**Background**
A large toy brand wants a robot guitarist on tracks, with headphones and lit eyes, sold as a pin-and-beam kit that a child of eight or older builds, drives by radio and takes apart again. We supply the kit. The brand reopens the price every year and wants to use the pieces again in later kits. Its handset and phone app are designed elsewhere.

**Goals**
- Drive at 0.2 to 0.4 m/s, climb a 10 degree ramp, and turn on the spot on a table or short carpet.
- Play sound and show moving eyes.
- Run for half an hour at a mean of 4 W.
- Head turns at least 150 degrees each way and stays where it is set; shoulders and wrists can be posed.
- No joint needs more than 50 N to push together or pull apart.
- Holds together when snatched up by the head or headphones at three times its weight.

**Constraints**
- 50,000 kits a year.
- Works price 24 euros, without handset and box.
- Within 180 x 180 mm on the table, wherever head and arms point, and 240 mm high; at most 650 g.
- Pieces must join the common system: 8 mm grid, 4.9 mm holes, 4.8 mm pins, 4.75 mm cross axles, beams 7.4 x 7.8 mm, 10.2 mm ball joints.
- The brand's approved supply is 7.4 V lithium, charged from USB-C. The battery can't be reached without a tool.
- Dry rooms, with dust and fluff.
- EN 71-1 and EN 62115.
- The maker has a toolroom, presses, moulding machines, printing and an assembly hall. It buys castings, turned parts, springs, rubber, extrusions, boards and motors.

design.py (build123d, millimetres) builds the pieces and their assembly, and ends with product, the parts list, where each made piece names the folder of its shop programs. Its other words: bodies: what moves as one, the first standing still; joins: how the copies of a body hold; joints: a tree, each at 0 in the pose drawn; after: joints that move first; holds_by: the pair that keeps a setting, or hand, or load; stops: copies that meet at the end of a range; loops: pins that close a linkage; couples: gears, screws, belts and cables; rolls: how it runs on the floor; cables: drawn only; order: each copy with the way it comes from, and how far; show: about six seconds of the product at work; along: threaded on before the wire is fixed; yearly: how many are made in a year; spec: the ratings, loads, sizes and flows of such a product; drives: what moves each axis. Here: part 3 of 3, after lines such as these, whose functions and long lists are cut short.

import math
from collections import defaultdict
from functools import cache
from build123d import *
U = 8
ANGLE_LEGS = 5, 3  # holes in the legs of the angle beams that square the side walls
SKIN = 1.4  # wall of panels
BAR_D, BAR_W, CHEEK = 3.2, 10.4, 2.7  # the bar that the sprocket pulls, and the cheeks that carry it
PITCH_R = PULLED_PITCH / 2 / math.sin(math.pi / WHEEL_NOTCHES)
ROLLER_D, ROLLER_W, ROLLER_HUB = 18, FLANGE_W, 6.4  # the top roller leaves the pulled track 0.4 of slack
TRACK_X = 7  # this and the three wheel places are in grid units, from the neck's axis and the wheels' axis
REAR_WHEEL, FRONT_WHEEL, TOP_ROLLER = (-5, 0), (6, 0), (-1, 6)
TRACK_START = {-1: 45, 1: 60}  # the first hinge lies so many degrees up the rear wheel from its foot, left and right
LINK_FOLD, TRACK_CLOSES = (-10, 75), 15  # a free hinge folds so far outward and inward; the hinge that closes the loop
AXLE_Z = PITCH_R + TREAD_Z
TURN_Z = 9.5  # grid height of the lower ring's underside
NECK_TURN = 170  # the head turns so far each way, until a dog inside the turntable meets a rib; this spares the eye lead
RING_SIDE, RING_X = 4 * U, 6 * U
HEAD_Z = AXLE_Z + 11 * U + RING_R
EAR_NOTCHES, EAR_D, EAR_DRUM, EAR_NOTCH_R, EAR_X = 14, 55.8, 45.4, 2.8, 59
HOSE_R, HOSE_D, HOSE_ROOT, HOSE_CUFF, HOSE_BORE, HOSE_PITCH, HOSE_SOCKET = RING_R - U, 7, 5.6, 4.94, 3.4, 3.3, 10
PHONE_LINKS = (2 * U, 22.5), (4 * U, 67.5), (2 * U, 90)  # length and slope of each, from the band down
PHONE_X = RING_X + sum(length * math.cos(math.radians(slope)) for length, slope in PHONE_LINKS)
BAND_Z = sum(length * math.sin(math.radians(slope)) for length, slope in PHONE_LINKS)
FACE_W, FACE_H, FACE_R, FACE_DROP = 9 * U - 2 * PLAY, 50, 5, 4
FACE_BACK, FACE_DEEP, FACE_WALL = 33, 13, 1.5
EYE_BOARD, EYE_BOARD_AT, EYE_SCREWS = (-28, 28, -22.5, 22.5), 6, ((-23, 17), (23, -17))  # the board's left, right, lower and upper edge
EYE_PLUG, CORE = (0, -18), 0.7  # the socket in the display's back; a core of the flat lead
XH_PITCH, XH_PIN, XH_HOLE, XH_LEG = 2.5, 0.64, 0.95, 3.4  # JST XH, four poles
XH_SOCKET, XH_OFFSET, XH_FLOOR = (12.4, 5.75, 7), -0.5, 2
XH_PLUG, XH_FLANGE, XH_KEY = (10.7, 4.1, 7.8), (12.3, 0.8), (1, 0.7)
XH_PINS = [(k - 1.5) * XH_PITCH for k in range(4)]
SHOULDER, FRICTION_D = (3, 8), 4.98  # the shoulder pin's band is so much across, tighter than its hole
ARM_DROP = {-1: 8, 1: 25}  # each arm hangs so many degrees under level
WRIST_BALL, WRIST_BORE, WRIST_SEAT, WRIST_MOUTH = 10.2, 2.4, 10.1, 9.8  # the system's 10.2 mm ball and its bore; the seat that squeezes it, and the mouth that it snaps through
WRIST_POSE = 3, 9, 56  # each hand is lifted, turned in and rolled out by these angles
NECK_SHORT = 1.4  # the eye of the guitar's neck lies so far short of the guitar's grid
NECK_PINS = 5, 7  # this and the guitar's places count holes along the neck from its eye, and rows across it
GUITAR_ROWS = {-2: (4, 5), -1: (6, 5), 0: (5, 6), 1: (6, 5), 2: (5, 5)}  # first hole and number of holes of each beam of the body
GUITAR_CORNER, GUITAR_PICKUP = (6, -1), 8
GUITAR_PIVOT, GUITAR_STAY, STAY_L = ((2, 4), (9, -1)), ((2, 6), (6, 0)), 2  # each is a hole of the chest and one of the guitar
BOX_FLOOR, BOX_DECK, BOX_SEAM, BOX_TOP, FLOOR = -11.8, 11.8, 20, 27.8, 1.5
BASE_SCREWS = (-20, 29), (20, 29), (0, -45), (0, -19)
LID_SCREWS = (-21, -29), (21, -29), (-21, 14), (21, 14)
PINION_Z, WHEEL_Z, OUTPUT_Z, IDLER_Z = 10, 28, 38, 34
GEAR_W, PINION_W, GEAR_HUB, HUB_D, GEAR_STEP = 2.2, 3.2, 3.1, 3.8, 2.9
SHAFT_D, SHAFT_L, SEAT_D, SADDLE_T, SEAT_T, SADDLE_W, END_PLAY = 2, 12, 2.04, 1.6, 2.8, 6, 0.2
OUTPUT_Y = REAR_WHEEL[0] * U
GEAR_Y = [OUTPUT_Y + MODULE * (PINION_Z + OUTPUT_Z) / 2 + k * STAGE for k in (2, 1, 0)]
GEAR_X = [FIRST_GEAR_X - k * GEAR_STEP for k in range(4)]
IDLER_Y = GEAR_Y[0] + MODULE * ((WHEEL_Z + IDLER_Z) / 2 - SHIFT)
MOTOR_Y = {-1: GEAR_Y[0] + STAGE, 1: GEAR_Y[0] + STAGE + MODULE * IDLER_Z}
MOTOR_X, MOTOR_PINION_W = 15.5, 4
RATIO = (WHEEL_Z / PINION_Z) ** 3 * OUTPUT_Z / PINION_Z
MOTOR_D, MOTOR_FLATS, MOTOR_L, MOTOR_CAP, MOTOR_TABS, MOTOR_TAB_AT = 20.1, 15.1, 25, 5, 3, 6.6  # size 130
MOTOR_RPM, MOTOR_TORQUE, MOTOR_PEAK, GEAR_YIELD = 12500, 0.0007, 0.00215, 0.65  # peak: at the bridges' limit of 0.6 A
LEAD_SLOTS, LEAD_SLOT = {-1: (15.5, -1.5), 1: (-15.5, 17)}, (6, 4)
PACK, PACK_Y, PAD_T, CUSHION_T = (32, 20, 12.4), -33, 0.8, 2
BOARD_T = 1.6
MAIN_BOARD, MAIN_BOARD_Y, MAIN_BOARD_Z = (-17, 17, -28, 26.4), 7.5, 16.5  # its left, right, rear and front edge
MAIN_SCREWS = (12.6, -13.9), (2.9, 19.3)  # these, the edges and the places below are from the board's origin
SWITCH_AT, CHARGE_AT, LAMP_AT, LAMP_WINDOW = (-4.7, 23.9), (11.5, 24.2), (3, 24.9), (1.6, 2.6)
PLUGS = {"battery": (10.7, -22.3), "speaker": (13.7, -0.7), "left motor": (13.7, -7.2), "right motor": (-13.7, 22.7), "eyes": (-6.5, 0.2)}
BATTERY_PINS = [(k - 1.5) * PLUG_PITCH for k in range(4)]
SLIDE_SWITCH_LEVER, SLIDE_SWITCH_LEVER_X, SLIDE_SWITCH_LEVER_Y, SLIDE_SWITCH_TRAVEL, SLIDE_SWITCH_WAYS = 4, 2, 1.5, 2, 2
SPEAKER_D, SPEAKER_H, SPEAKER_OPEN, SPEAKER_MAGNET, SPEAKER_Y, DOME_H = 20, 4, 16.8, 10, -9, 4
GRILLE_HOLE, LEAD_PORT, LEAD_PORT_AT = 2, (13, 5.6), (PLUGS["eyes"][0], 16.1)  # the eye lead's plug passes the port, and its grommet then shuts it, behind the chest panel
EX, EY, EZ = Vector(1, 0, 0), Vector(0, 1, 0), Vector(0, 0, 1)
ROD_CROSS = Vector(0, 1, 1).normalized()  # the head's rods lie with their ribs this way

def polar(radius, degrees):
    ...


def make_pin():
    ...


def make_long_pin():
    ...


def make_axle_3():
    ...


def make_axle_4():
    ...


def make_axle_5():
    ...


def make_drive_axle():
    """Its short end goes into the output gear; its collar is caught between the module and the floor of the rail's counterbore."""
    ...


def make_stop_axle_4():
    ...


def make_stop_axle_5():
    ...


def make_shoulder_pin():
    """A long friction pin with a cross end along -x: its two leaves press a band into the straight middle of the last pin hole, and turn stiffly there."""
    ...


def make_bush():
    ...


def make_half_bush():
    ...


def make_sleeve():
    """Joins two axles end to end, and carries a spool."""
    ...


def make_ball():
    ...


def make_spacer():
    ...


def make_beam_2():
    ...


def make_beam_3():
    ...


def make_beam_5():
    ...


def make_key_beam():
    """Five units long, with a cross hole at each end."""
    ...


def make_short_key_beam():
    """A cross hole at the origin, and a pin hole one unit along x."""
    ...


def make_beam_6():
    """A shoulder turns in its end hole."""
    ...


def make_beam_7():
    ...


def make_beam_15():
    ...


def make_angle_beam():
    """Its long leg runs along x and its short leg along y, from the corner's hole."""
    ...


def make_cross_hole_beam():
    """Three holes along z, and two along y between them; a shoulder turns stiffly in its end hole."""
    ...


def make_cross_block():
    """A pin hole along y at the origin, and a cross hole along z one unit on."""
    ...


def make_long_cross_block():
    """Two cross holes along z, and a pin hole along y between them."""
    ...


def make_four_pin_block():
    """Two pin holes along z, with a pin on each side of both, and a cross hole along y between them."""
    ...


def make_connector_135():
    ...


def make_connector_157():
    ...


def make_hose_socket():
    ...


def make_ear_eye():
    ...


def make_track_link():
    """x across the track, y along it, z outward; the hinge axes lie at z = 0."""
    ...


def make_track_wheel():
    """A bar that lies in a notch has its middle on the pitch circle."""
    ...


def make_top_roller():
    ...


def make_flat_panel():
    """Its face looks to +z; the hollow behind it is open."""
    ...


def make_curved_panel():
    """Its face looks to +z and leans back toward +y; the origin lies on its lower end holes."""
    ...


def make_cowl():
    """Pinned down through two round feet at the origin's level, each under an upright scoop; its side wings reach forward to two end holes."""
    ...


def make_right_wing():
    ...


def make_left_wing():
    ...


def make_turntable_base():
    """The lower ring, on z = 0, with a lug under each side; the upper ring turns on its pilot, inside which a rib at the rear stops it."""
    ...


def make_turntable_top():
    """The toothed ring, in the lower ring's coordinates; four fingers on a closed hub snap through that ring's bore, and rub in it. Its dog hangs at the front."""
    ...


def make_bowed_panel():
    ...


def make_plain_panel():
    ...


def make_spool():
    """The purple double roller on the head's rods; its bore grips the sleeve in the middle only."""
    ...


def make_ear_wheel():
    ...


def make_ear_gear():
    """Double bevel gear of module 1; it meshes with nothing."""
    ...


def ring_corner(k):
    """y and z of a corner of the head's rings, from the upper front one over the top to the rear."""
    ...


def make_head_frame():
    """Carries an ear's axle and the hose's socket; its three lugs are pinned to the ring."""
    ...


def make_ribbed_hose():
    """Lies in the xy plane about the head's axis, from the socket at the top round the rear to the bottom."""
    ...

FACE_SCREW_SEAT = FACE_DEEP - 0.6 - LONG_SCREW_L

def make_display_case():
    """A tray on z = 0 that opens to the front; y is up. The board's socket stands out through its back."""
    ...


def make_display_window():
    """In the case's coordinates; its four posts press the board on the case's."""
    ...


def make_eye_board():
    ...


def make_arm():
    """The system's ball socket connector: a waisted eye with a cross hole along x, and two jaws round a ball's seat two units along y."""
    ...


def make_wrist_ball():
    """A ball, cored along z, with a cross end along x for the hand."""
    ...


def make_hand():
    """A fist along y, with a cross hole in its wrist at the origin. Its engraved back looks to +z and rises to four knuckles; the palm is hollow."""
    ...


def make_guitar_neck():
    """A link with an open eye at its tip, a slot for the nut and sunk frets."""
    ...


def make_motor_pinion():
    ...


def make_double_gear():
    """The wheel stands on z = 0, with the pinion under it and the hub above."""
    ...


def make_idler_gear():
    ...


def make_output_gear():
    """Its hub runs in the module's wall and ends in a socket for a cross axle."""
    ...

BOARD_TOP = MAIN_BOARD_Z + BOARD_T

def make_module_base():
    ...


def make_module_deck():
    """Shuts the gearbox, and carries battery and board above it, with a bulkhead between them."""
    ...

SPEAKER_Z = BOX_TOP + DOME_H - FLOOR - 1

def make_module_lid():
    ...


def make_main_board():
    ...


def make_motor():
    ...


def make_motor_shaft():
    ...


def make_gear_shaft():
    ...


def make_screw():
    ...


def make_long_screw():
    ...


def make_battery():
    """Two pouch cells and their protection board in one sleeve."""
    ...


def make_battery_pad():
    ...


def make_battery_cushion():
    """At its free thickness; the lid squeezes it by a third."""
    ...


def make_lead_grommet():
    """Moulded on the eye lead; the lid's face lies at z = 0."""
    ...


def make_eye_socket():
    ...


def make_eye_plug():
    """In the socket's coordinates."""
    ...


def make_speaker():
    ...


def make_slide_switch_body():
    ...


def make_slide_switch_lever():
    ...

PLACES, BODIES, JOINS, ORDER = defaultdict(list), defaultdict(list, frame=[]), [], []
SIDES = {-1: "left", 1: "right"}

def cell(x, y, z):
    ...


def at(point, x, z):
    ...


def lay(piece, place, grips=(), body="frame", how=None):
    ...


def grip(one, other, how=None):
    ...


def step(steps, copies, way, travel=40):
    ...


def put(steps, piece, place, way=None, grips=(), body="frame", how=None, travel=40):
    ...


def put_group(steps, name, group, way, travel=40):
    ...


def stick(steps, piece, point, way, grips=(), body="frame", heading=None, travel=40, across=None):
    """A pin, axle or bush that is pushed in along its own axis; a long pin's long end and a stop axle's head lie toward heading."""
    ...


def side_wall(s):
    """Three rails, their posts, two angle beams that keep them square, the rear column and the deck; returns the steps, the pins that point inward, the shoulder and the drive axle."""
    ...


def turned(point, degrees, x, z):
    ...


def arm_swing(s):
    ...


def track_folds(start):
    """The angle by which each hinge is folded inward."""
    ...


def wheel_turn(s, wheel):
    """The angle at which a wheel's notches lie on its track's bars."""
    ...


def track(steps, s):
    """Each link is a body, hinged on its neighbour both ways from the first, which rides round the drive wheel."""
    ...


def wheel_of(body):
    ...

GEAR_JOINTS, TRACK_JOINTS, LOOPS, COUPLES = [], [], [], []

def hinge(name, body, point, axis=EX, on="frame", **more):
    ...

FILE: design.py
def gear_train(module, s):
    """Meshed from the output back to the motor, and lowered as one; returns the output gear and the motor's two parts."""
    steps, side, turn, origin = [], SIDES[s], wheel_turn(s, REAR_WHEEL), cell(0, 0, 0)
    output = put(steps, "Output gear", turned(origin + (s * GEAR_X[3], OUTPUT_Y, 0), turn, EY, s * EX), EZ, body=f"{side} drive")
    stages = [("third gear", "Double gear", GEAR_X[2], GEAR_Y[2], OUTPUT_Z / PINION_Z), ("second gear", "Double gear", GEAR_X[1], GEAR_Y[1], WHEEL_Z / PINION_Z),
              ("first gear", "Double gear", GEAR_X[0], GEAR_Y[0], WHEEL_Z / PINION_Z), *([("idler gear", "Idler gear", GEAR_X[0], IDLER_Y, WHEEL_Z / IDLER_Z)] if s > 0 else []),
              ("motor", "Motor pinion", GEAR_X[0] - END_PLAY, MOTOR_Y[s], (IDLER_Z if s > 0 else WHEEL_Z) / PINION_Z)]
    driver, last = f"{side} track", output
    for name, piece, x, y, ratio in stages:
        group, body, turn = [], f"{side} {name}", -turn * ratio
        if name == "motor":
            motor = lay("Motor", at(origin + (s * MOTOR_X, y, 0), EZ, s * EX))
            shaft = lay("Motor shaft", PLACES["Motor"][-1], body=body)
            step(group, [motor, shaft], None)
            turn += 180 / PINION_Z * (s > 0)
        else:
            put(group, "Gear shaft", at(origin + (s * (x + (GEAR_W + GEAR_HUB - PINION_W - SHAFT_L) / 2), y, 0), EY, s * EX))
        gear = put(group, piece, turned(origin + (s * x, y, 0), turn, EY, s * EX), s * EX, [shaft] if name == "motor" else [], body)
        put_group(steps, body, group, (-s if name == "motor" else s) * EX)
        GEAR_JOINTS.append(hinge(body, body, origin + (s * x, y, 0)))
        COUPLES.append({"follows": body, "drive": driver, "ratio": -ratio, "between": [gear, last]})
        driver, last = body, gear
    put_group(module, f"{side} gear train", steps, EZ)
    return output, [motor, shaft]


def power_module():
    steps, origin = [], cell(0, 0, 0)
    put(steps, "Module base", Pos(origin))
    trains = {s: gear_train(steps, s) for s in SIDES}
    deck = put(steps, "Module deck", Pos(origin), EZ)
    for x, y in BASE_SCREWS:
        put(steps, "Long screw", at(origin + (x, y, -1 - SKIN), EX, -EZ), -EZ)
    pad = put(steps, "Battery pad", Pos(origin + (0, PACK_Y, BOX_DECK)), EZ, [deck], how="glue")
    put(steps, "Battery", Pos(origin + (0, PACK_Y, BOX_DECK + PAD_T)), EZ, [pad], how="glue")
    group, board_at = [], origin + (0, MAIN_BOARD_Y, MAIN_BOARD_Z)
    board = put(group, "Main board", Pos(board_at))
    switch = lay("Slide switch body", at(board_at + (*SWITCH_AT, BOARD_T), -EX, EZ), [board], how="solder")
    step(group, [switch, lay("Slide switch lever", PLACES["Slide switch body"][-1], body="switch lever")], EZ)
    put_group(steps, "main board", group, EZ)
    for x, y in MAIN_SCREWS:
        put(steps, "Screw", Pos(board_at + (x, y, BOARD_T)), EZ)
    group = []
    lid = put(group, "Module lid", Pos(origin))
    put(group, "Speaker", Pos(origin + (0, SPEAKER_Y, SPEAKER_Z)), -EZ, [lid], how="glue")
    put(group, "Battery cushion", Pos(origin + (0, PACK_Y, BOX_TOP - FLOOR)), -EZ, [lid], how="glue")
    put_group(steps, "lid", group, EZ)  # the eye lead is on the board already, and its free plug is passed through the port
    for x, y in LID_SCREWS:
        put(steps, "Long screw", Pos(origin + (x, y, BOX_SEAM + 1 + SKIN)), EZ)
    put(steps, "Lead grommet", Pos(origin + (*LEAD_PORT_AT, BOX_TOP)), EZ, [lid], how="snap")
    return steps, deck, trains


def collar(steps, base):
    """Two wings and a yellow block behind the neck; a white beam with two yellow buttons in front."""
    group = []
    knot = put(group, "Yellow key beam", at(cell(0, -3, 9), -EY, EX))
    bar = stick(group, "Axle 3", cell(0, -3, 9), EX, [knot])
    for s, piece in ((-1, "Left wing"), (1, "Right wing")):
        wing = put(group, piece, Pos(cell(0, -3, 9)), s * EX, [bar])
        grip(wing, stick(steps, "Pin", cell(2 * s, -2.5, 9), -EY, [base]))
    put_group(steps, "collar", group, -EY)
    pins = [stick(steps, "Pin", cell(2 * s, 2.5, 9), EY, [base]) for s in SIDES]
    bib = put(steps, "White beam 7", at(cell(0, 3, 9), EX, EY), EY, pins)
    for s in SIDES:
        put(steps, "Yellow spacer", at(cell(3 * s, 4, 9), EX, EY), EY, [stick(steps, "Pin", cell(3 * s, 3.5, 9), EY, [bib])])


def guitar_slope():
    """The pivot, the stay and the guitar between them form a triangle, which sets the angle by which the neck rises."""
    (pivot, on_pivot), (stay, on_stay) = ([Vector(hole) for hole in pair] for pair in (GUITAR_PIVOT, GUITAR_STAY))
    chest, body = stay - pivot, on_stay - on_pivot
    between = math.acos((chest.length**2 + body.length**2 - STAY_L**2) / (2 * chest.length * body.length))
    return math.degrees(math.atan2(body.Y, body.X) - math.atan2(chest.Y, chest.X) - between)


def guitar(steps, chest):
    """Five teal beams side by side, between an angle beam and a tie behind, and the neck and a pickup in front; y counts the layers."""
    x, z = polar(1, -guitar_slope())
    down, across, ((pivot_x, pivot_z), on_pivot), ((stay_x, stay_z), on_stay) = Vector(x, 0, z), Vector(-z, 0, x), GUITAR_PIVOT, GUITAR_STAY
    hole = lambda y, k, row: cell(pivot_x, y, pivot_z) + (down * (k - on_pivot[0]) + across * (row - on_pivot[1])) * U
    pin_at = lambda into, piece, point, holder: stick(into, piece, point, EY, [holder], across=across)
    row_at = lambda into, row, pins: put(into, f"Teal beam {GUITAR_ROWS[row][1]}", at(hole(6, GUITAR_ROWS[row][0] + (GUITAR_ROWS[row][1] - 1) / 2, row), down, EY), EY, pins)
    pivot, foot, head = pin_at(steps, "Long pin", hole(3.5, *on_pivot), chest), cell(stay_x, 4, stay_z), hole(4, *on_stay)
    put(steps, "Spacer", at(hole(4, *on_pivot), EX, EY), EY, [pivot])
    stay = put(steps, "Beam 3", at((foot + head) / 2, head - foot, EY), EY, [pin_at(steps, "Pin", foot - U / 2 * EY, chest)])
    hanger = pin_at(steps, "Long pin", hole(4.5, *on_stay), stay)
    angle, first = put(steps, "Angle beam", at(hole(5, *GUITAR_CORNER), down, -EY), EY, [pivot, hanger]), GUITAR_CORNER[0]
    rows = {row: row_at(steps, row, [pin_at(steps, "Pin", hole(5.5, k, row), angle) for k in holes]) for row, holes in ((-1, (first, first + ANGLE_LEGS[0] - 1)), (1, (first,)))}
    group = []
    tie = put(group, "Beam 5", at(hole(5, NECK_PINS[0], 0), across, EY))
    pins = {row: pin_at(group, "Pin" if row else "Long pin", hole(5.5, NECK_PINS[0], row), tie) for row in (-2, 0, 2)}
    rows.update({row: row_at(group, row, [holder]) for row, holder in pins.items()})
    put_group(steps, "guitar body", group, EY)
    grip(rows[0], hanger)
    put(steps, "Guitar neck", at(hole(7, 0, 0) + down * NECK_SHORT, down, EY), EY, [pins[0], pin_at(steps, "Pin", hole(6.5, NECK_PINS[1], 0), rows[0])])
    put(steps, "White beam 5", at(hole(7, GUITAR_PICKUP, 0), across, EY), EY, [pin_at(steps, "Pin", hole(6.5, GUITAR_PICKUP, row), beam) for row, beam in rows.items()])


def wrist(s):
    """The middle of the wrist's ball; y runs along the hand, and z out of its back."""
    lift, inward, roll = WRIST_POSE
    middle = arm_swing(s) * Pos(cell(5 * s, SHOULDER[0] + 2, SHOULDER[1]))
    return Pos(middle.position) * Rot(lift + ARM_DROP[-1] - ARM_DROP[s], 0, 0) * Rot(0, 0, s * inward) * Rot(0, s * roll, 0)


def arm(steps, s, shoulder):
    """The hand is pushed on its ball, the ball is snapped into the socket, and the whole goes on the shoulder's pin."""
    group, hand, side, swing = [], [], SIDES[s], arm_swing(s)
    socket = put(group, "Arm", swing * at(cell(5 * s, *SHOULDER), EX, EZ), None, [shoulder], f"{side} arm")
    ball = put(hand, "Wrist ball", wrist(s) * Rot(0, s * 45, 0) * Rot(0, 0, 90), None, [socket], f"{side} hand", "snap")
    put(hand, "Hand", wrist(s) * Pos(0, WRIST_BALL / 2, 0), Plane(wrist(s)).y_dir, [ball], f"{side} hand")
    put_group(group, f"{side} hand", hand, Plane(swing).y_dir)
    put_group(steps, f"{side} arm", group, s * EX)


HEAD = Vector(0, 0, HEAD_Z)
corner = lambda k, x=0: HEAD + (x, *ring_corner(k))
along = lambda k: (corner(k + 1) - corner(k)).normalized()
side_middle = lambda k, x=0: (corner(k, x) + corner(k + 1, x)) / 2


def ring_connector(steps, k, s, way, grips=()):
    return put(steps, "Connector 135", at(corner(k, s * RING_X), along(k), EX), way, grips, "head", travel=30)


def ring_axle(steps, k, s, way, grips=()):
    """Joins the two connectors of a ring's side, through the eye of a panel or a spacer between them."""
    return stick(steps, "Axle 3", side_middle(k, s * RING_X), way, grips, "head", travel=30, across=EX)


def head_panel(steps, k, way):
    return put(steps, "Plain panel" if k == 2 else "Bowed panel", at(side_middle(k), EX, (side_middle(k) - HEAD).normalized()), way, body="head", travel=30)


def rod_body(k):
    """Key beams hold the rear rods; the front one is free to spin."""
    return "front rod" if k == 1 else "head"


def rod_middle(steps, k, way_in):
    """The middle axle of a rod, with a sleeve and a spool on each end."""
    middle = stick(steps, "Axle 3", corner(k), EX, way_in, rod_body(k), across=ROD_CROSS)
    sleeves = {s: stick(steps, "Sleeve", corner(k, 2 * U * s), s * EX, [middle], rod_body(k)) for s in SIDES}
    for s in SIDES:
        stick(steps, "Spool", corner(k, 2 * U * s), s * EX, [sleeves[s]], rod_body(k))
    return sleeves


def rod_end(steps, k, s, way, grips):
    """The end axle slides through its ball."""
    put(steps, "Ball", at(corner(k, 5 * U * s), ROD_CROSS, EX), way, body=rod_body(k))
    stick(steps, "Stop axle 5", corner(k, 4 * U * s), s * EX, grips, rod_body(k), travel=50, across=ROD_CROSS)


def lone_rod(steps, k, way):
    group = []
    sleeves = rod_middle(group, k, [stick(group, "Bush", corner(k), EX, body=rod_body(k), across=ROD_CROSS)])
    put_group(steps, f"rod {k}", group, way)
    return sleeves


def display():
    steps, place = [], at(HEAD + (0, FACE_BACK, -FACE_DROP), -EX, EY)
    put(steps, "Display window", place, body="head")
    group = []
    board = put(group, "Eye board", place * Pos(0, 0, EYE_BOARD_AT), body="head")
    socket = put(group, "Eye socket", place * Location((*EYE_PLUG, EYE_BOARD_AT), (0, 180, 0)), -EY, [board], "head", "solder")
    put_group(steps, "eye board", group, -EY)
    case = put(steps, "Display case", place, -EY, body="head")
    for x, y in EYE_SCREWS:
        put(steps, "Long screw", place * Location((x, y, FACE_SCREW_SEAT), (180, 0, 0)), -EY, body="head")
    return steps, case, socket


def head_front(steps, turntable):
    """Neck beams, side frames, display, and the front half of both rings; the eye lead, which stands out of the neck, is plugged in from the open rear."""
    group, case, socket = display()
    connectors = {}
    for s in SIDES:
        out = s * EX
        pins = [stick(steps, "Long pin", cell(2.5 * s, y, 11), out, [turntable], "head") for y in (0, 1)]
        put(steps, "Beam 5", at(cell(3 * s, 0, 11), EY, EX), out, [*pins, stick(steps, "Pin", cell(2.5 * s, -1, 11), out, [turntable], "head")], "head")
        foot = put(steps, "Beam 3", at(cell(4 * s, 1, 11), EY, EX), out, pins, "head")
        pins = {k: stick(group if s < 0 and k != 6 else steps, "Long pin", corner(k, 4.5 * U * s), out, [foot if k == 6 else case], "head") for k in (6, 7, 0)}
        frame = put(group if s < 0 else steps, "Head frame", at(HEAD + 5 * U * out, EY, EX), out, pins.values(), "head")
        if s < 0:
            put_group(steps, "display", group, out)
        chain, last = [], None
        for k in (6, 7, 0):
            way = along(k - 1)
            axles = [ring_axle(chain, k - 1, s, way, [last])] if last else []
            if last:
                put(chain, "Spacer", at(side_middle(k - 1, s * RING_X), EX, way), way, body="head")
            last = connectors[k, s] = ring_connector(chain, k, s, way, [pins[k], *axles])
        put_group(steps, f"{SIDES[s]} ring front", chain, out)
        connectors["socket", s] = put(steps, "Hose socket", at(HEAD + (s * RING_X, HOSE_SOCKET, HOSE_R), -out, EY), out, [frame], "head")
        connectors["frame", s] = frame
    put(steps, "Eye plug", PLACES["Eye socket"][0], -EY, [socket], "head", travel=20)
    axles = {s: ring_axle(steps, 0, s, along(0), [connectors[0, s]]) for s in SIDES}
    head_panel(steps, 0, along(0))
    for s in SIDES:
        connectors[1, s] = ring_connector(steps, 1, s, along(0), [axles[s]])
    sleeves = lone_rod(steps, 1, along(0))
    for s in SIDES:
        put(steps, "Spacer", at(corner(1, 4 * U * s), ROD_CROSS, EX), along(0), body=rod_body(1))
        rod_end(steps, 1, s, along(0), [sleeves[s]])
    return connectors

def head_rear(steps, connectors):
    """The top panel and the hoses, and then the rear half of the barrel as one."""
    axles = {(side, s): ring_axle(steps, side, s, -EY, [connectors[k, s]]) for side, k in ((1, 1), (5, 6)) for s in SIDES}
    for s in SIDES:
        block = put(steps, "Black beam 2", at(side_middle(5, s * RING_X) + U / 2 * EZ, EZ, EY), -EY, body="head")
        put(steps, "Ribbed hose", at(HEAD + s * RING_X * EX, EY, EX), -EY, [block, connectors["socket", s]], "head")
    head_panel(steps, 1, -EY)
    half = []
    head_panel(half, 3, None)
    for s in SIDES:
        axles[3, s] = ring_axle(half, 3, s, EZ)
        for k, way in ((3, EZ), (4, -EZ)):
            connectors[k, s] = ring_connector(half, k, s, way, [axles[3, s]])
    for k, side, on, way in ((2, 2, 3, -along(2)), (5, 4, 4, along(4))):
        axles.update({(side, s): ring_axle(half, side, s, way, [connectors[on, s]]) for s in SIDES})
        head_panel(half, side, way)
        for s in SIDES:
            ring_connector(half, k, s, way, [axles[k - 1, s], axles[k, s]])
    pair = []
    put(pair, "Beam 5", at(side_middle(3), EZ, EX), body="head")
    sleeves = {k: rod_middle(pair, k, []) for k in (3, 4)}
    put_group(half, "rear rods", pair, EY)
    sleeves[2] = lone_rod(half, 2, along(4))
    keys = {}
    for s in SIDES:
        for side in (2, 4):
            keys[side, s] = put(half, "Key beam", at(side_middle(side, 4 * U * s), along(side), EX), EY, body="head")
        for k, side in ((2, 2), (3, 2), (4, 4)):
            rod_end(half, k, s, along(4) if k == 2 else EY, [sleeves[k][s], keys[side, s]])
    put_group(steps, "head rear", half, -EY, 60)
    for s in SIDES:
        put(steps, "Spacer", at(corner(5, 5 * U * s), ROD_CROSS, EX), -EZ, body="head", travel=10)
        stick(steps, "Stop axle 4", corner(5, 4.5 * U * s), s * EX, [keys[4, s]], "head", across=ROD_CROSS)


def headphones(steps, connectors):
    headset, band = [], HEAD + BAND_Z * EZ
    arch = put(headset, "Headband", Pos(band), body="head")
    for s in SIDES:
        out = s * EX
        spindle = stick(steps, "Axle 5", HEAD + (EAR_X - U) * out, out, [connectors["frame", s]], "head")
        stick(steps, "Bush", HEAD + (EAR_X - U) * out, out, [spindle], "head")
        put(steps, "Ear wheel", at(HEAD + EAR_X * out, EZ, out), out, [spindle], "head")
        gear = put(steps, "Ear gear", at(HEAD + (EAR_X + U) * out, EZ, out), out, [spindle], "head")
        ways = [Vector(s * x, 0, z) for _, slope in PHONE_LINKS for x, z in [polar(1, -slope)]]
        top = band + RING_X * out
        knee = top + ways[0] * PHONE_LINKS[0][0]
        ankle = knee + ways[1] * PHONE_LINKS[1][0]
        pivot = stick(headset, "Long pin", top + U / 2 * EY, EY, [arch], "head", heading=-EY)
        links = {}
        for y in (U, -U):
            upper = put(headset, "Band eye", at(top + y * EY, ways[0], EY), y / U * EY, [pivot], "head")
            bend = put(headset, "Purple connector 135", at(knee + y * EY, ways[1], ways[1].cross(-ways[0])), ways[0], [upper], "head")
            links[y] = stick(headset, "Axle 3", (knee + ankle) / 2 + y * EY, ways[1], [bend], "head", across=EY)
        put(headset, "Purple beam 3", at((knee + ankle) / 2, EY, ways[1]), ways[1], body="head")
        for y in links:
            lower = put(steps, "Ear eye", at(HEAD + (s * PHONE_X, y, 0), EZ, -s * EY), out, [gear], "head")
            put(headset, "Connector 157", at(ankle + y * EY, ways[2], ways[2].cross(-ways[1])), ways[1], [links[y], lower], "head")
    put_group(steps, "headset", headset, EZ, 90)


def build():
    walls = {s: side_wall(s) for s in SIDES}
    put_group(ORDER, "left wall", walls[-1][0], None)
    module, deck, trains = power_module()
    put_group(ORDER, "power module", module, EX, 80)
    between = {"module": deck}
    between["upper panel"] = put(ORDER, "Curved panel", at(cell(0, -7, 2), EX, -EY), EX, travel=80)
    group = []
    between["lower panel"] = put(group, "Flat panel", at(cell(0, -8, 0), EX, -EY))
    put(group, "Black beam 7", at(cell(0, -7, 1), EX, EY), EY, [stick(group, "Pin", cell(2 * s, -7.5, 1), EY, [between["lower panel"]]) for s in SIDES])
    put_group(ORDER, "lower panel", group, EX, 80)
    between["chest"] = put(ORDER, "Flat panel", at(cell(0, 3, 5), -EX, EY), EX, travel=80)
    group = []
    low = put(group, "Cross hole beam", at(cell(0, -5, 5), EX, EY))
    bar = put(group, "Beam 7", at(cell(0, -5, 6), EX, EZ), EZ, [stick(group, "Pin", cell(s, -5, 5.5), EZ, [low]) for s in SIDES])
    between["cowl"] = put(group, "Cowl", Pos(cell(0, -5, 7)), EZ, [stick(group, "Pin", cell(2 * s, -5, 6.5), EZ, [bar]) for s in SIDES])
    put_group(ORDER, "cowl", group, EX, 80)
    group = []
    brace = put(group, "Beam 7", at(cell(0, -4, 7), EX, EY))
    for s in SIDES:
        pins, pair = {x: stick(group, "Blue pin", cell(x * s, -3.5, 7), EY, [brace]) for x in (2, 3)}, []
        outer = put(pair, "Cross block", at(cell(3 * s, -3, 7), -EZ, EX), None, [pins[3]])
        spindle = stick(pair, "Axle 3", cell(3 * s, -3, 6), s * EX, [outer])
        put(pair, "Cross block", at(cell(2 * s, -3, 7), -EZ, EX), -s * EX, [pins[2], spindle])
        put_group(group, f"{SIDES[s]} brace blocks", pair, EY)
    put_group(ORDER, "brace", group, EX, 80)
    group = []
    between["turntable"] = put(group, "Turntable base", Pos(cell(0, 0, TURN_Z)))
    turntable = put(group, "Turntable top", Pos(cell(0, 0, TURN_Z)), EZ, [between["turntable"]], "head", "snap")
    put_group(ORDER, "turntable", group, EX, 80)
    put_group(ORDER, "right wall", walls[1][0], EX, 60)
    for s in SIDES:
        for name, pins in walls[s][1].items():
            for holder in pins:
                grip(between[name], holder)
        grip(walls[s][4], trains[s][0])
    for s in SIDES:
        track(ORDER, s)
    collar(ORDER, between["turntable"])
    guitar(ORDER, between["chest"])
    for s in SIDES:
        arm(ORDER, s, walls[s][2])
    connectors = head_front(ORDER, turntable)
    head_rear(ORDER, connectors)
    headphones(ORDER, connectors)
    return {s: trains[s][1] for s in SIDES}, {s: list(walls[s][2:4]) for s in SIDES}


MOTORS, SHOULDER_FITS = build()

ABS, ACETAL, PC, FR4 = "ABS", "acetal (POM)", "PC", "FR4"
SLATE, BLACK, DARK, GREY, WHITE = "#6f87a3 plastic", "#1c1c1c plastic", "#5c6066 plastic", "#a9a9a9 plastic", "#e6e6e6 plastic"
BLUE, TEAL, PURPLE, LILAC, YELLOW, TAN = "#2f86c4 plastic", "#14b8c0 plastic", "#4f2c90 plastic", "#b064d8 plastic", "#f0dc28 plastic", "#c9b88c plastic"
CLEAR_BLUE, SMOKE, GREEN = "#08599c translucent plastic", "#202830 clear plastic", "green"
MADE = {  # mould or board, material and colour
    "Pin": ("pin", ACETAL, BLACK),
    "Blue pin": ("pin", ACETAL, BLUE),
    "Long pin": ("long_pin", ACETAL, BLUE),
    "Axle 3": ("axle_3", ACETAL, DARK),
    "Blue axle 4": ("axle_4", ACETAL, BLUE),
    "Axle 5": ("axle_5", ACETAL, DARK),
    "Grey axle 5": ("axle_5", ACETAL, GREY),
    "Drive axle": ("drive_axle", ACETAL, TAN),
    "Stop axle 4": ("stop_axle_4", ACETAL, DARK),
    "Stop axle 5": ("stop_axle_5", ACETAL, DARK),
    "Tan stop axle 5": ("stop_axle_5", ACETAL, TAN),
    "Shoulder pin": ("shoulder_pin", ACETAL, GREY),
    "Bush": ("bush", ACETAL, SLATE),
    "Grey bush": ("bush", ACETAL, GREY),
    "Half bush": ("half_bush", ACETAL, GREY),
    "Sleeve": ("sleeve", ABS, BLACK),
    "Ball": ("ball", ABS, TEAL),
    "Wrist ball": ("wrist_ball", ABS, WHITE),
    "Spacer": ("spacer", ABS, SLATE),
    "Yellow spacer": ("spacer", ABS, YELLOW),
    "Beam 2": ("beam_2", ABS, SLATE),
    "Black beam 2": ("beam_2", ABS, BLACK),
    "Beam 3": ("beam_3", ABS, SLATE),
    "Purple beam 3": ("beam_3", ABS, PURPLE),
    "Beam 5": ("beam_5", ABS, SLATE),
    "Teal beam 5": ("beam_5", ABS, TEAL),
    "White beam 5": ("beam_5", ABS, WHITE),
    "Key beam": ("key_beam", ABS, SLATE),
    "Yellow key beam": ("short_key_beam", ABS, YELLOW),
    "Beam 6": ("beam_6", ABS, SLATE),
    "Teal beam 6": ("beam_6", ABS, TEAL),
    "Beam 7": ("beam_7", ABS, SLATE),
    "White beam 7": ("beam_7", ABS, WHITE),
    "Black beam 7": ("beam_7", ABS, BLACK),
    "Beam 15": ("beam_15", ABS, SLATE),
    "Angle beam": ("angle_beam", ABS, SLATE),
    "Cross hole beam": ("cross_hole_beam", ABS, SLATE),
    "Cross block": ("cross_block", ABS, SLATE),
    "Long cross block": ("long_cross_block", ABS, SLATE),
    "Four pin block": ("four_pin_block", ACETAL, SLATE),
    "Connector 135": ("connector_135", ABS, SLATE),
    "Purple connector 135": ("connector_135", ABS, PURPLE),
    "Connector 157": ("connector_157", ABS, PURPLE),
    "Hose socket": ("hose_socket", ABS, SLATE),
    "Band eye": ("hose_socket", ABS, PURPLE),
    "Ear eye": ("ear_eye", ABS, PURPLE),
    "Track link": ("track_link", ACETAL, BLACK),
    "Track wheel": ("track_wheel", ABS, SLATE),
    "Top roller": ("top_roller", ABS, BLACK),
    "Flat panel": ("flat_panel", ABS, SLATE),
    "Curved panel": ("curved_panel", ABS, SLATE),
    "Cowl": ("cowl", ABS, SLATE),
    "Left wing": ("left_wing", ABS, WHITE),
    "Right wing": ("right_wing", ABS, WHITE),
    "Turntable base": ("turntable_base", ABS, BLACK),
    "Turntable top": ("turntable_top", ACETAL, BLACK),
    "Bowed panel": ("bowed_panel", ABS, SLATE),
    "Plain panel": ("plain_panel", ABS, SLATE),
    "Headband": ("plain_panel", ABS, PURPLE),
    "Spool": ("spool", ABS, LILAC),
    "Ear wheel": ("ear_wheel", PC, CLEAR_BLUE),
    "Ear gear": ("ear_gear", ABS, LILAC),
    "Head frame": ("head_frame", ABS, BLACK),
    "Display case": ("display_case", ABS, BLACK),
    "Display window": ("display_window", PC, SMOKE),
    "Eye board": ("eye_board", FR4, BLACK),
    "Arm": ("arm", ABS, GREY),
    "Hand": ("hand", ABS, WHITE),
    "Guitar neck": ("guitar_neck", ABS, TEAL),
    "Module base": ("module_base", ABS, SLATE),
    "Module deck": ("module_deck", ABS, SLATE),
    "Module lid": ("module_lid", ABS, SLATE),
    "Main board": ("main_board", FR4, GREEN),
    "Motor pinion": ("motor_pinion", ACETAL, WHITE),
    "Double gear": ("double_gear", ACETAL, WHITE),
    "Idler gear": ("idler_gear", ACETAL, WHITE),
    "Output gear": ("output_gear", ACETAL, WHITE),
}
MOTOR = "small brushed DC motor 130, 6 V, 12500 rpm, knurled shaft, with suppression capacitor and PTC"
SLIDE_SWITCH = "slide switch SPDT, 8.6 x 4.4, 2 mm travel, lever 4, right angle"
BOUGHT = {
    "Motor": {"bought": MOTOR, "material": "steel", "finish": "zinc steel", "grams": 16.6},
    "Motor shaft": {"bought": MOTOR, "material": "steel", "finish": "steel", "grams": 0.27},
    "Gear shaft": {"bought": "ISO2338 2x12"},
    "Screw": {"bought": "TAPPING 2.2x6.5"},
    "Long screw": {"bought": "TAPPING 2.2x9.5"},
    "Battery": {"bought": "lithium polymer battery pack 2S 602030, 7.4 V, 0.3 Ah, 10 C, with protection board, centre tap, thermistor and four-pole plug", "material": "foil pouch, lithium polymer", "finish": "blue plastic", "grams": 17},
    "Battery pad": {"bought": "double-sided foam tape 26 x 16 x 0.8", "material": "foam", "finish": "black foam", "grams": 0.1},
    "Battery cushion": {"bought": "self-adhesive foam pad 26 x 16 x 2", "material": "foam", "finish": "black foam", "grams": 0.1},
    "Lead grommet": {"bought": "strain relief grommet for a 13 x 5.6 port, moulded on the eye lead", "material": "TPE", "finish": "black rubber", "grams": 0.4},
    "Eye plug": {"bought": "plug JST XHP-4, crimped on the eye lead", "material": "PA6", "finish": "white plastic", "grams": 0.4},
    "Eye socket": {"bought": "socket JST B4B-XH-A", "material": "PA6", "finish": "white plastic", "grams": 0.4},
    "Speaker": {"bought": "small loudspeaker 20 x 4, 8 ohm, 0.5 W, with leads and plug", "material": "zinc steel", "finish": "zinc steel", "grams": 2.5},
    "Slide switch body": {"bought": SLIDE_SWITCH, "material": "zinc steel", "finish": "zinc steel", "grams": 0.37},
    "Slide switch lever": {"bought": SLIDE_SWITCH, "material": "pom", "finish": "black plastic", "grams": 0.04},
    "Ribbed hose": {"bought": "corrugated PP hose 7 mm with plain cuffs", "material": "PP", "finish": "#b9b9bd plastic", "grams": 1.6},
}
ARM_STOPS = {  # the left hand swings from the track up to the guitar's neck, and the right one from the guitar's body up to the head
    -1: {-44.1: ["Hand-1", "Track link-15"], 1: ["Hand-1", "Guitar neck-1"]},
    1: {-3.8: ["Hand-2", "Teal beam 5-4"], 86: ["Hand-2", "Head frame-2"]},
}
WRIST_RANGE, WRIST_FREE = {"tilt": [-26, 26], "lean": [-8, 32]}, {-1: -20, 1: 25}  # a hand moves so far in its socket, once its shoulder has swung it clear of the guitar
TURNTABLE = ["Turntable top-1", "Turntable base-1"]
FLOOR_WHEELS = [[f"{side} {name}", wheel_of(f"{side} {body}")] for side in SIDES.values() for name, body in (("track", "drive"), ("idler", "idler"))]

WIRE, PLUG_MOUTH, PLUG_Z = 0.9, 2.5, MAIN_BOARD_Z + BOARD_T + 2.2
DANCE, DANCE_STEP, DANCE_SECONDS = (0, 90, -24, 90, 0), 6, 6


def lead(d, colour, *points):
    """A lead through points in the power module's coordinates; each is x, y, z, the way on, and the body if it is not the frame."""
    return {"d": d, "finish": f"{colour} plastic", "through": [[body[0] if body else "frame", [x, y, AXLE_Z + z], list(way)] for x, y, z, way, *body in points]}


def motor_leads(s):
    """From the two tabs up through the deck, and round the board's edge to the plug."""
    (slot_x, slot_y), (plug_x, plug_y), tab_x = LEAD_SLOTS[s], PLUGS[f"{SIDES[s]} motor"], s * (MOTOR_X - MOTOR_L - MOTOR_TABS)
    out = -s * EX
    past_block = lambda k: [(slot_x + k * WIRE / 2, MAIN_BOARD_Y + plug_y - 3.5, BOX_DECK + 2.5, EY)] if s > 0 else []
    return [lead(WIRE, colour, (tab_x, MOTOR_Y[s], k * MOTOR_TAB_AT, out if k < 0 else out + EZ), (slot_x - s * (k < 0), slot_y + k * WIRE, BOX_DECK - FLOOR / 2, EZ), *past_block(k),
                 (plug_x - s * 6.5, MAIN_BOARD_Y + plug_y + k * WIRE / 2, MAIN_BOARD_Z + 0.5, EZ), (plug_x - s * PLUG_MOUTH, MAIN_BOARD_Y + plug_y + k * WIRE / 2, PLUG_Z, -out)) for k, colour in ((1, "red"), (-1, "black"))]


def battery_lead(k, colour):
    """Plus, minus, centre tap or thermistor: from the pack's end over the bulkhead to the plug."""
    rim, pack_y, plug_y, high = MAIN_BOARD[1], PACK_Y + PACK[1] / 2 - 1.5, MAIN_BOARD_Y + PLUGS["battery"][1] + BATTERY_PINS[k], BOX_SEAM + 0.5 + k * WIRE
    return lead(WIRE, colour, (PACK[0] / 2, pack_y, high, EX), (rim + 4.5 + k * WIRE, (pack_y + plug_y) / 2, high, EY), (rim, plug_y, PLUG_Z, -EX))


def speaker_lead(k, colour):
    rim, high, (plug_x, plug_y) = MAIN_BOARD[1], BOX_TOP - FLOOR - 1.5, (PLUGS["speaker"][0], MAIN_BOARD_Y + PLUGS["speaker"][1])
    return lead(WIRE / 1.5, colour, (SPEAKER_MAGNET / 2 + 1, SPEAKER_Y + k, SPEAKER_Z - 2.5, EX - 2 * EZ), (rim - 2, plug_y - 9 + k, high, EX + EY), (rim + 4, plug_y - 3 + k / 2, high - 2, EY - EZ),
                (plug_x + PLUG_MOUTH, plug_y - k / 2, PLUG_Z - 0.5, -EX))


def eye_lead(pole):
    """One core of the flat lead: in a loop from the board to the grommet, up through the turntable, and in a slack bow to the plug."""
    neck, (port_x, port_y), board_y = TURN_Z * U, LEAD_PORT_AT, MAIN_BOARD_Y + PLUGS["eyes"][1]
    aside, bend, high = pole / XH_PITCH, (port_y - board_y) / 4, BOARD_TOP + 4.5
    x, plug_z = port_x + aside, HEAD_Z - AXLE_Z - FACE_DROP + EYE_PLUG[1]
    return lead(CORE, "black", (x, board_y, high, EZ), (x, board_y + bend, high + bend, EY), (x, board_y + 2 * bend, high, -EZ), (x, port_y - bend, high - bend, EY), (x, port_y, high, EZ), (x, port_y, BOX_TOP + 2, EZ),
                (aside, 0, neck - U, EZ), (aside, 0, neck + 2 * U, EZ, "head"), (aside, -U / 2, plug_z + U, EZ, "head"), (aside, U / 2, plug_z + 2 * U, EY, "head"), (aside, 1.5 * U, plug_z + U, -EZ, "head"),
                (pole, FACE_BACK + EYE_BOARD_AT - XH_FLOOR - XH_PLUG[2], plug_z, EY, "head"))


def dance():
    turns = [turn for a, b in zip(DANCE, DANCE[1:]) for way in [DANCE_STEP if b > a else -DANCE_STEP] for turn in range(a + way, b + way, way)]
    for n, turn in enumerate(turns, 1):
        beat = 2 * math.pi * n / len(turns)
        move = {"left track": -turn, "right track": -turn, "head": 90 * math.sin(beat), "left shoulder": -20 * math.sin(beat) ** 2, "right shoulder": 35 * math.sin(1.5 * beat) ** 2}
        move.update({f"{side} wrist.turn": 1.5 * move[f"{side} shoulder"] for side in SIDES.values()})
        for s, side in SIDES.items():
            move[f"{side} roller"] = -turn * PITCH_R / (ROLLER_D + BAR_D) * 2
            folds = zip(track_folds(TRACK_START[s] + turn), track_folds(TRACK_START[s]))
            move.update({f"{side} hinge {k + 1}": now - drawn for k, (now, drawn) in enumerate(folds) if k != TRACK_CLOSES})
        yield {"move": {joint: round(value, 4) for joint, value in move.items()}, "seconds": round(DANCE_SECONDS / len(turns), 2), "steady": True}


product = {
    "name": "Tracked brick-built robot musician, toy",
    "yearly": 50000,
    "pieces": {**{name: {"folder": folder, "material": material, "finish": finish} for name, (folder, material, finish) in MADE.items()}, **BOUGHT},
    "bodies": dict(BODIES),
    # a link's snap is its hinge, and a pin's snap lets the piece on it swivel until a second pin or a closed loop (the headphones) holds it
    "joins": JOINS,
    "joints": [
        *[hinge(f"{side} {name}", f"{side} {body}", cell(s * TRACK_X, *place)) for s, side in SIDES.items() for name, body, place in (("track", "drive", REAR_WHEEL), ("idler", "idler", FRONT_WHEEL), ("roller", "roller", TOP_ROLLER))],
        *GEAR_JOINTS,
        *TRACK_JOINTS,
        hinge("head", "head", cell(0, 0, TURN_Z), EZ, range=[-NECK_TURN, NECK_TURN], holds_by=TURNTABLE),
        hinge("front rod", "front rod", corner(1), on="head"),
        *[hinge(f"{side} shoulder", f"{side} arm", cell(4 * s, *SHOULDER), range=list(ARM_STOPS[s]), holds_by=SHOULDER_FITS[s]) for s, side in SIDES.items()],
        *[{"name": f"{side} wrist", "type": "ball", "on": f"{side} arm", "moves": f"{side} hand", "at": list(wrist(s).position), "axis": list(Plane(arm_swing(s)).y_dir), "range": WRIST_RANGE,
           "after": {f"{side} shoulder": WRIST_FREE[s]}, "holds_by": [f"Arm-{k}", f"Wrist ball-{k}"]} for k, (s, side) in enumerate(SIDES.items(), 1)],
        {"name": "switch", "type": "slide", "on": "frame", "moves": "switch lever", "at": list(PLACES["Slide switch body"][0].position), "axis": [-1, 0, 0], "range": [0, SLIDE_SWITCH_TRAVEL]},
    ],
    "stops": [
        *[{"joint": f"{side} shoulder", "at": end, "between": pair} for s, side in SIDES.items() for end, pair in ARM_STOPS[s].items()],
        *[{"joint": "head", "at": s * NECK_TURN, "between": TURNTABLE} for s in SIDES],
    ],
    "loops": LOOPS,
    "couples": COUPLES,
    # speed is with no load; the head and the shoulders have no drive
    "drives": [{"joint": f"{side} track", "by": MOTORS[s], "rated": round(MOTOR_TORQUE * RATIO * GEAR_YIELD, 3), "peak": round(MOTOR_PEAK * RATIO * GEAR_YIELD, 3), "speed": round(6 * MOTOR_RPM / RATIO), "brake": False} for s, side in SIDES.items()],
    # the tracks' lower runs lie on the floor, and these wheels roll on their bars
    "rolls": {"along": [0, 1, 0], "wheels": FLOOR_WHEELS, "driven_by": "left track"},
    # 7.4 V, 2 A: pack -> J1 -> fuse -> MOSFET, which the slide switch opens to stop everything
    # 5 V, 0.6 A: USB-C socket J6 at the front -> IP2326 charger, 0.3 A to 8.4 V, which balances the cells and reads the thermistor through J1; the bridges sleep while it is plugged in
    # 3.3 V, 0.6 A: step-down converter on the main board -> controller, amplifier and eyes
    # left and right motor: one DRV8833 bridge each, held to 0.6 A and by pulse width to 6 V, by a pair of leads from J2 and J3; no brakes, encoders or sensors
    # speaker: PAM8302 amplifier, by a pair of leads from J4; eyes: 3.3 V and I2C, by the four-core lead from J5 through grommet and neck to the socket in the display's back
    "cables": [*motor_leads(-1), *motor_leads(1), *map(battery_lead, range(4), ("red", "black", "blue", "yellow")), speaker_lead(1, "red"), speaker_lead(-1, "black"), *map(eye_lead, XH_PINS)],
    # the links are snapped into a strip, which is laid round the wheels and closed; here they are put in place one by one
    "order": ORDER,
    "show": [{"move": {"switch": SLIDE_SWITCH_TRAVEL}, "seconds": 0.3}, {"light": True, "seconds": 0.3}, *dance()],
    "spec": {"size": [157, 140, 216], "grams": 520, "volts": 7.4, "watts": 4, "run_hours": 0.5},
}

if __name__ == "__main__":
    pin_part = make_pin()
    long_pin_part = make_long_pin()
    axle_3_part = make_axle_3()
    axle_4_part = make_axle_4()
    axle_5_part = make_axle_5()
    drive_axle_part = make_drive_axle()
    stop_axle_4_part = make_stop_axle_4()
    stop_axle_5_part = make_stop_axle_5()
    shoulder_pin_part = make_shoulder_pin()
    bush_part = make_bush()
    half_bush_part = make_half_bush()
    sleeve_part = make_sleeve()
    ball_part = make_ball()
    spacer_part = make_spacer()
    beam_2_part = make_beam_2()
    beam_3_part = make_beam_3()
    beam_5_part = make_beam_5()
    key_beam_part = make_key_beam()
    short_key_beam_part = make_short_key_beam()
    beam_6_part = make_beam_6()
    beam_7_part = make_beam_7()
    beam_15_part = make_beam_15()
    angle_beam_part = make_angle_beam()
    cross_hole_beam_part = make_cross_hole_beam()
    cross_block_part = make_cross_block()
    long_cross_block_part = make_long_cross_block()
    four_pin_block_part = make_four_pin_block()
    connector_135_part = make_connector_135()
    connector_157_part = make_connector_157()
    hose_socket_part = make_hose_socket()
    ear_eye_part = make_ear_eye()
    track_link_part = make_track_link()
    track_wheel_part = make_track_wheel()
    top_roller_part = make_top_roller()
    flat_panel_part = make_flat_panel()
    curved_panel_part = make_curved_panel()
    cowl_part = make_cowl()
    left_wing_part = make_left_wing()
    right_wing_part = make_right_wing()
    turntable_base_part = make_turntable_base()
    turntable_top_part = make_turntable_top()
    bowed_panel_part = make_bowed_panel()
    plain_panel_part = make_plain_panel()
    spool_part = make_spool()
    ear_wheel_part = make_ear_wheel()
    ear_gear_part = make_ear_gear()
    head_frame_part = make_head_frame()
    display_case_part = make_display_case()
    display_window_part = make_display_window()
    eye_board_part = make_eye_board()
    arm_part = make_arm()
    wrist_ball_part = make_wrist_ball()
    hand_part = make_hand()
    guitar_neck_part = make_guitar_neck()
    module_base_part = make_module_base()
    module_deck_part = make_module_deck()
    module_lid_part = make_module_lid()
    main_board_part = make_main_board()
    motor_pinion_part = make_motor_pinion()
    double_gear_part = make_double_gear()
    idler_gear_part = make_idler_gear()
    output_gear_part = make_output_gear()
    motor_part = make_motor()
    motor_shaft_part = make_motor_shaft()
    gear_shaft_part = make_gear_shaft()
    screw_part = make_screw()
    long_screw_part = make_long_screw()
    battery_part = make_battery()
    battery_pad_part = make_battery_pad()
    battery_cushion_part = make_battery_cushion()
    lead_grommet_part = make_lead_grommet()
    eye_plug_part = make_eye_plug()
    eye_socket_part = make_eye_socket()
    speaker_part = make_speaker()
    slide_switch_body_part = make_slide_switch_body()
    slide_switch_lever_part = make_slide_switch_lever()
    ribbed_hose_part = make_ribbed_hose()
    assembly = Compound(children=[
        *[place * pin_part for place in PLACES["Pin"]],  # Pin
        *[place * pin_part for place in PLACES["Blue pin"]],  # Blue pin
        *[place * long_pin_part for place in PLACES["Long pin"]],  # Long pin
        *[place * axle_3_part for place in PLACES["Axle 3"]],  # Axle 3
        *[place * axle_4_part for place in PLACES["Blue axle 4"]],  # Blue axle 4
        *[place * axle_5_part for place in PLACES["Axle 5"]],  # Axle 5
        *[place * axle_5_part for place in PLACES["Grey axle 5"]],  # Grey axle 5
        *[place * drive_axle_part for place in PLACES["Drive axle"]],  # Drive axle
        *[place * stop_axle_4_part for place in PLACES["Stop axle 4"]],  # Stop axle 4
        *[place * stop_axle_5_part for place in PLACES["Stop axle 5"]],  # Stop axle 5
        *[place * stop_axle_5_part for place in PLACES["Tan stop axle 5"]],  # Tan stop axle 5
        *[place * shoulder_pin_part for place in PLACES["Shoulder pin"]],  # Shoulder pin
        *[place * bush_part for place in PLACES["Bush"]],  # Bush
        *[place * bush_part for place in PLACES["Grey bush"]],  # Grey bush
        *[place * half_bush_part for place in PLACES["Half bush"]],  # Half bush
        *[place * sleeve_part for place in PLACES["Sleeve"]],  # Sleeve
        *[place * ball_part for place in PLACES["Ball"]],  # Ball
        *[place * wrist_ball_part for place in PLACES["Wrist ball"]],  # Wrist ball
        *[place * spacer_part for place in PLACES["Spacer"]],  # Spacer
        *[place * spacer_part for place in PLACES["Yellow spacer"]],  # Yellow spacer
        *[place * beam_2_part for place in PLACES["Beam 2"]],  # Beam 2
        *[place * beam_2_part for place in PLACES["Black beam 2"]],  # Black beam 2
        *[place * beam_3_part for place in PLACES["Beam 3"]],  # Beam 3
        *[place * beam_3_part for place in PLACES["Purple beam 3"]],  # Purple beam 3
        *[place * beam_5_part for place in PLACES["Beam 5"]],  # Beam 5
        *[place * beam_5_part for place in PLACES["Teal beam 5"]],  # Teal beam 5
        *[place * beam_5_part for place in PLACES["White beam 5"]],  # White beam 5
        *[place * key_beam_part for place in PLACES["Key beam"]],  # Key beam
        *[place * short_key_beam_part for place in PLACES["Yellow key beam"]],  # Yellow key beam
        *[place * beam_6_part for place in PLACES["Beam 6"]],  # Beam 6
        *[place * beam_6_part for place in PLACES["Teal beam 6"]],  # Teal beam 6
        *[place * beam_7_part for place in PLACES["Beam 7"]],  # Beam 7
        *[place * beam_7_part for place in PLACES["White beam 7"]],  # White beam 7
        *[place * beam_7_part for place in PLACES["Black beam 7"]],  # Black beam 7
        *[place * beam_15_part for place in PLACES["Beam 15"]],  # Beam 15
        *[place * angle_beam_part for place in PLACES["Angle beam"]],  # Angle beam
        *[place * cross_hole_beam_part for place in PLACES["Cross hole beam"]],  # Cross hole beam
        *[place * cross_block_part for place in PLACES["Cross block"]],  # Cross block
        *[place * long_cross_block_part for place in PLACES["Long cross block"]],  # Long cross block
        *[place * four_pin_block_part for place in PLACES["Four pin block"]],  # Four pin block
        *[place * connector_135_part for place in PLACES["Connector 135"]],  # Connector 135
        *[place * connector_135_part for place in PLACES["Purple connector 135"]],  # Purple connector 135
        *[place * connector_157_part for place in PLACES["Connector 157"]],  # Connector 157
        *[place * hose_socket_part for place in PLACES["Hose socket"]],  # Hose socket
        *[place * hose_socket_part for place in PLACES["Band eye"]],  # Band eye
        *[place * ear_eye_part for place in PLACES["Ear eye"]],  # Ear eye
        *[place * track_link_part for place in PLACES["Track link"]],  # Track link
        *[place * track_wheel_part for place in PLACES["Track wheel"]],  # Track wheel
        *[place * top_roller_part for place in PLACES["Top roller"]],  # Top roller
        *[place * flat_panel_part for place in PLACES["Flat panel"]],  # Flat panel
        *[place * curved_panel_part for place in PLACES["Curved panel"]],  # Curved panel
        *[place * cowl_part for place in PLACES["Cowl"]],  # Cowl
        *[place * left_wing_part for place in PLACES["Left wing"]],  # Left wing
        *[place * right_wing_part for place in PLACES["Right wing"]],  # Right wing
        *[place * turntable_base_part for place in PLACES["Turntable base"]],  # Turntable base
        *[place * turntable_top_part for place in PLACES["Turntable top"]],  # Turntable top
        *[place * bowed_panel_part for place in PLACES["Bowed panel"]],  # Bowed panel
        *[place * plain_panel_part for place in PLACES["Plain panel"]],  # Plain panel
        *[place * plain_panel_part for place in PLACES["Headband"]],  # Headband
        *[place * spool_part for place in PLACES["Spool"]],  # Spool
        *[place * ear_wheel_part for place in PLACES["Ear wheel"]],  # Ear wheel
        *[place * ear_gear_part for place in PLACES["Ear gear"]],  # Ear gear
        *[place * head_frame_part for place in PLACES["Head frame"]],  # Head frame
        *[place * display_case_part for place in PLACES["Display case"]],  # Display case
        *[place * display_window_part for place in PLACES["Display window"]],  # Display window
        *[place * eye_board_part for place in PLACES["Eye board"]],  # Eye board
        *[place * arm_part for place in PLACES["Arm"]],  # Arm
        *[place * hand_part for place in PLACES["Hand"]],  # Hand
        *[place * guitar_neck_part for place in PLACES["Guitar neck"]],  # Guitar neck
        *[place * module_base_part for place in PLACES["Module base"]],  # Module base
        *[place * module_deck_part for place in PLACES["Module deck"]],  # Module deck
        *[place * module_lid_part for place in PLACES["Module lid"]],  # Module lid
        *[place * main_board_part for place in PLACES["Main board"]],  # Main board
        *[place * motor_pinion_part for place in PLACES["Motor pinion"]],  # Motor pinion
        *[place * double_gear_part for place in PLACES["Double gear"]],  # Double gear
        *[place * idler_gear_part for place in PLACES["Idler gear"]],  # Idler gear
        *[place * output_gear_part for place in PLACES["Output gear"]],  # Output gear
        *[place * motor_part for place in PLACES["Motor"]],  # Motor
        *[place * motor_shaft_part for place in PLACES["Motor shaft"]],  # Motor shaft
        *[place * gear_shaft_part for place in PLACES["Gear shaft"]],  # Gear shaft
        *[place * screw_part for place in PLACES["Screw"]],  # Screw
        *[place * long_screw_part for place in PLACES["Long screw"]],  # Long screw
        *[place * battery_part for place in PLACES["Battery"]],  # Battery
        *[place * battery_pad_part for place in PLACES["Battery pad"]],  # Battery pad
        *[place * battery_cushion_part for place in PLACES["Battery cushion"]],  # Battery cushion
        *[place * lead_grommet_part for place in PLACES["Lead grommet"]],  # Lead grommet
        *[place * eye_plug_part for place in PLACES["Eye plug"]],  # Eye plug
        *[place * eye_socket_part for place in PLACES["Eye socket"]],  # Eye socket
        *[place * speaker_part for place in PLACES["Speaker"]],  # Speaker
        *[place * slide_switch_body_part for place in PLACES["Slide switch body"]],  # Slide switch body
        *[place * slide_switch_lever_part for place in PLACES["Slide switch lever"]],  # Slide switch lever
        *[place * ribbed_hose_part for place in PLACES["Ribbed hose"]],  # Ribbed hose
    ])
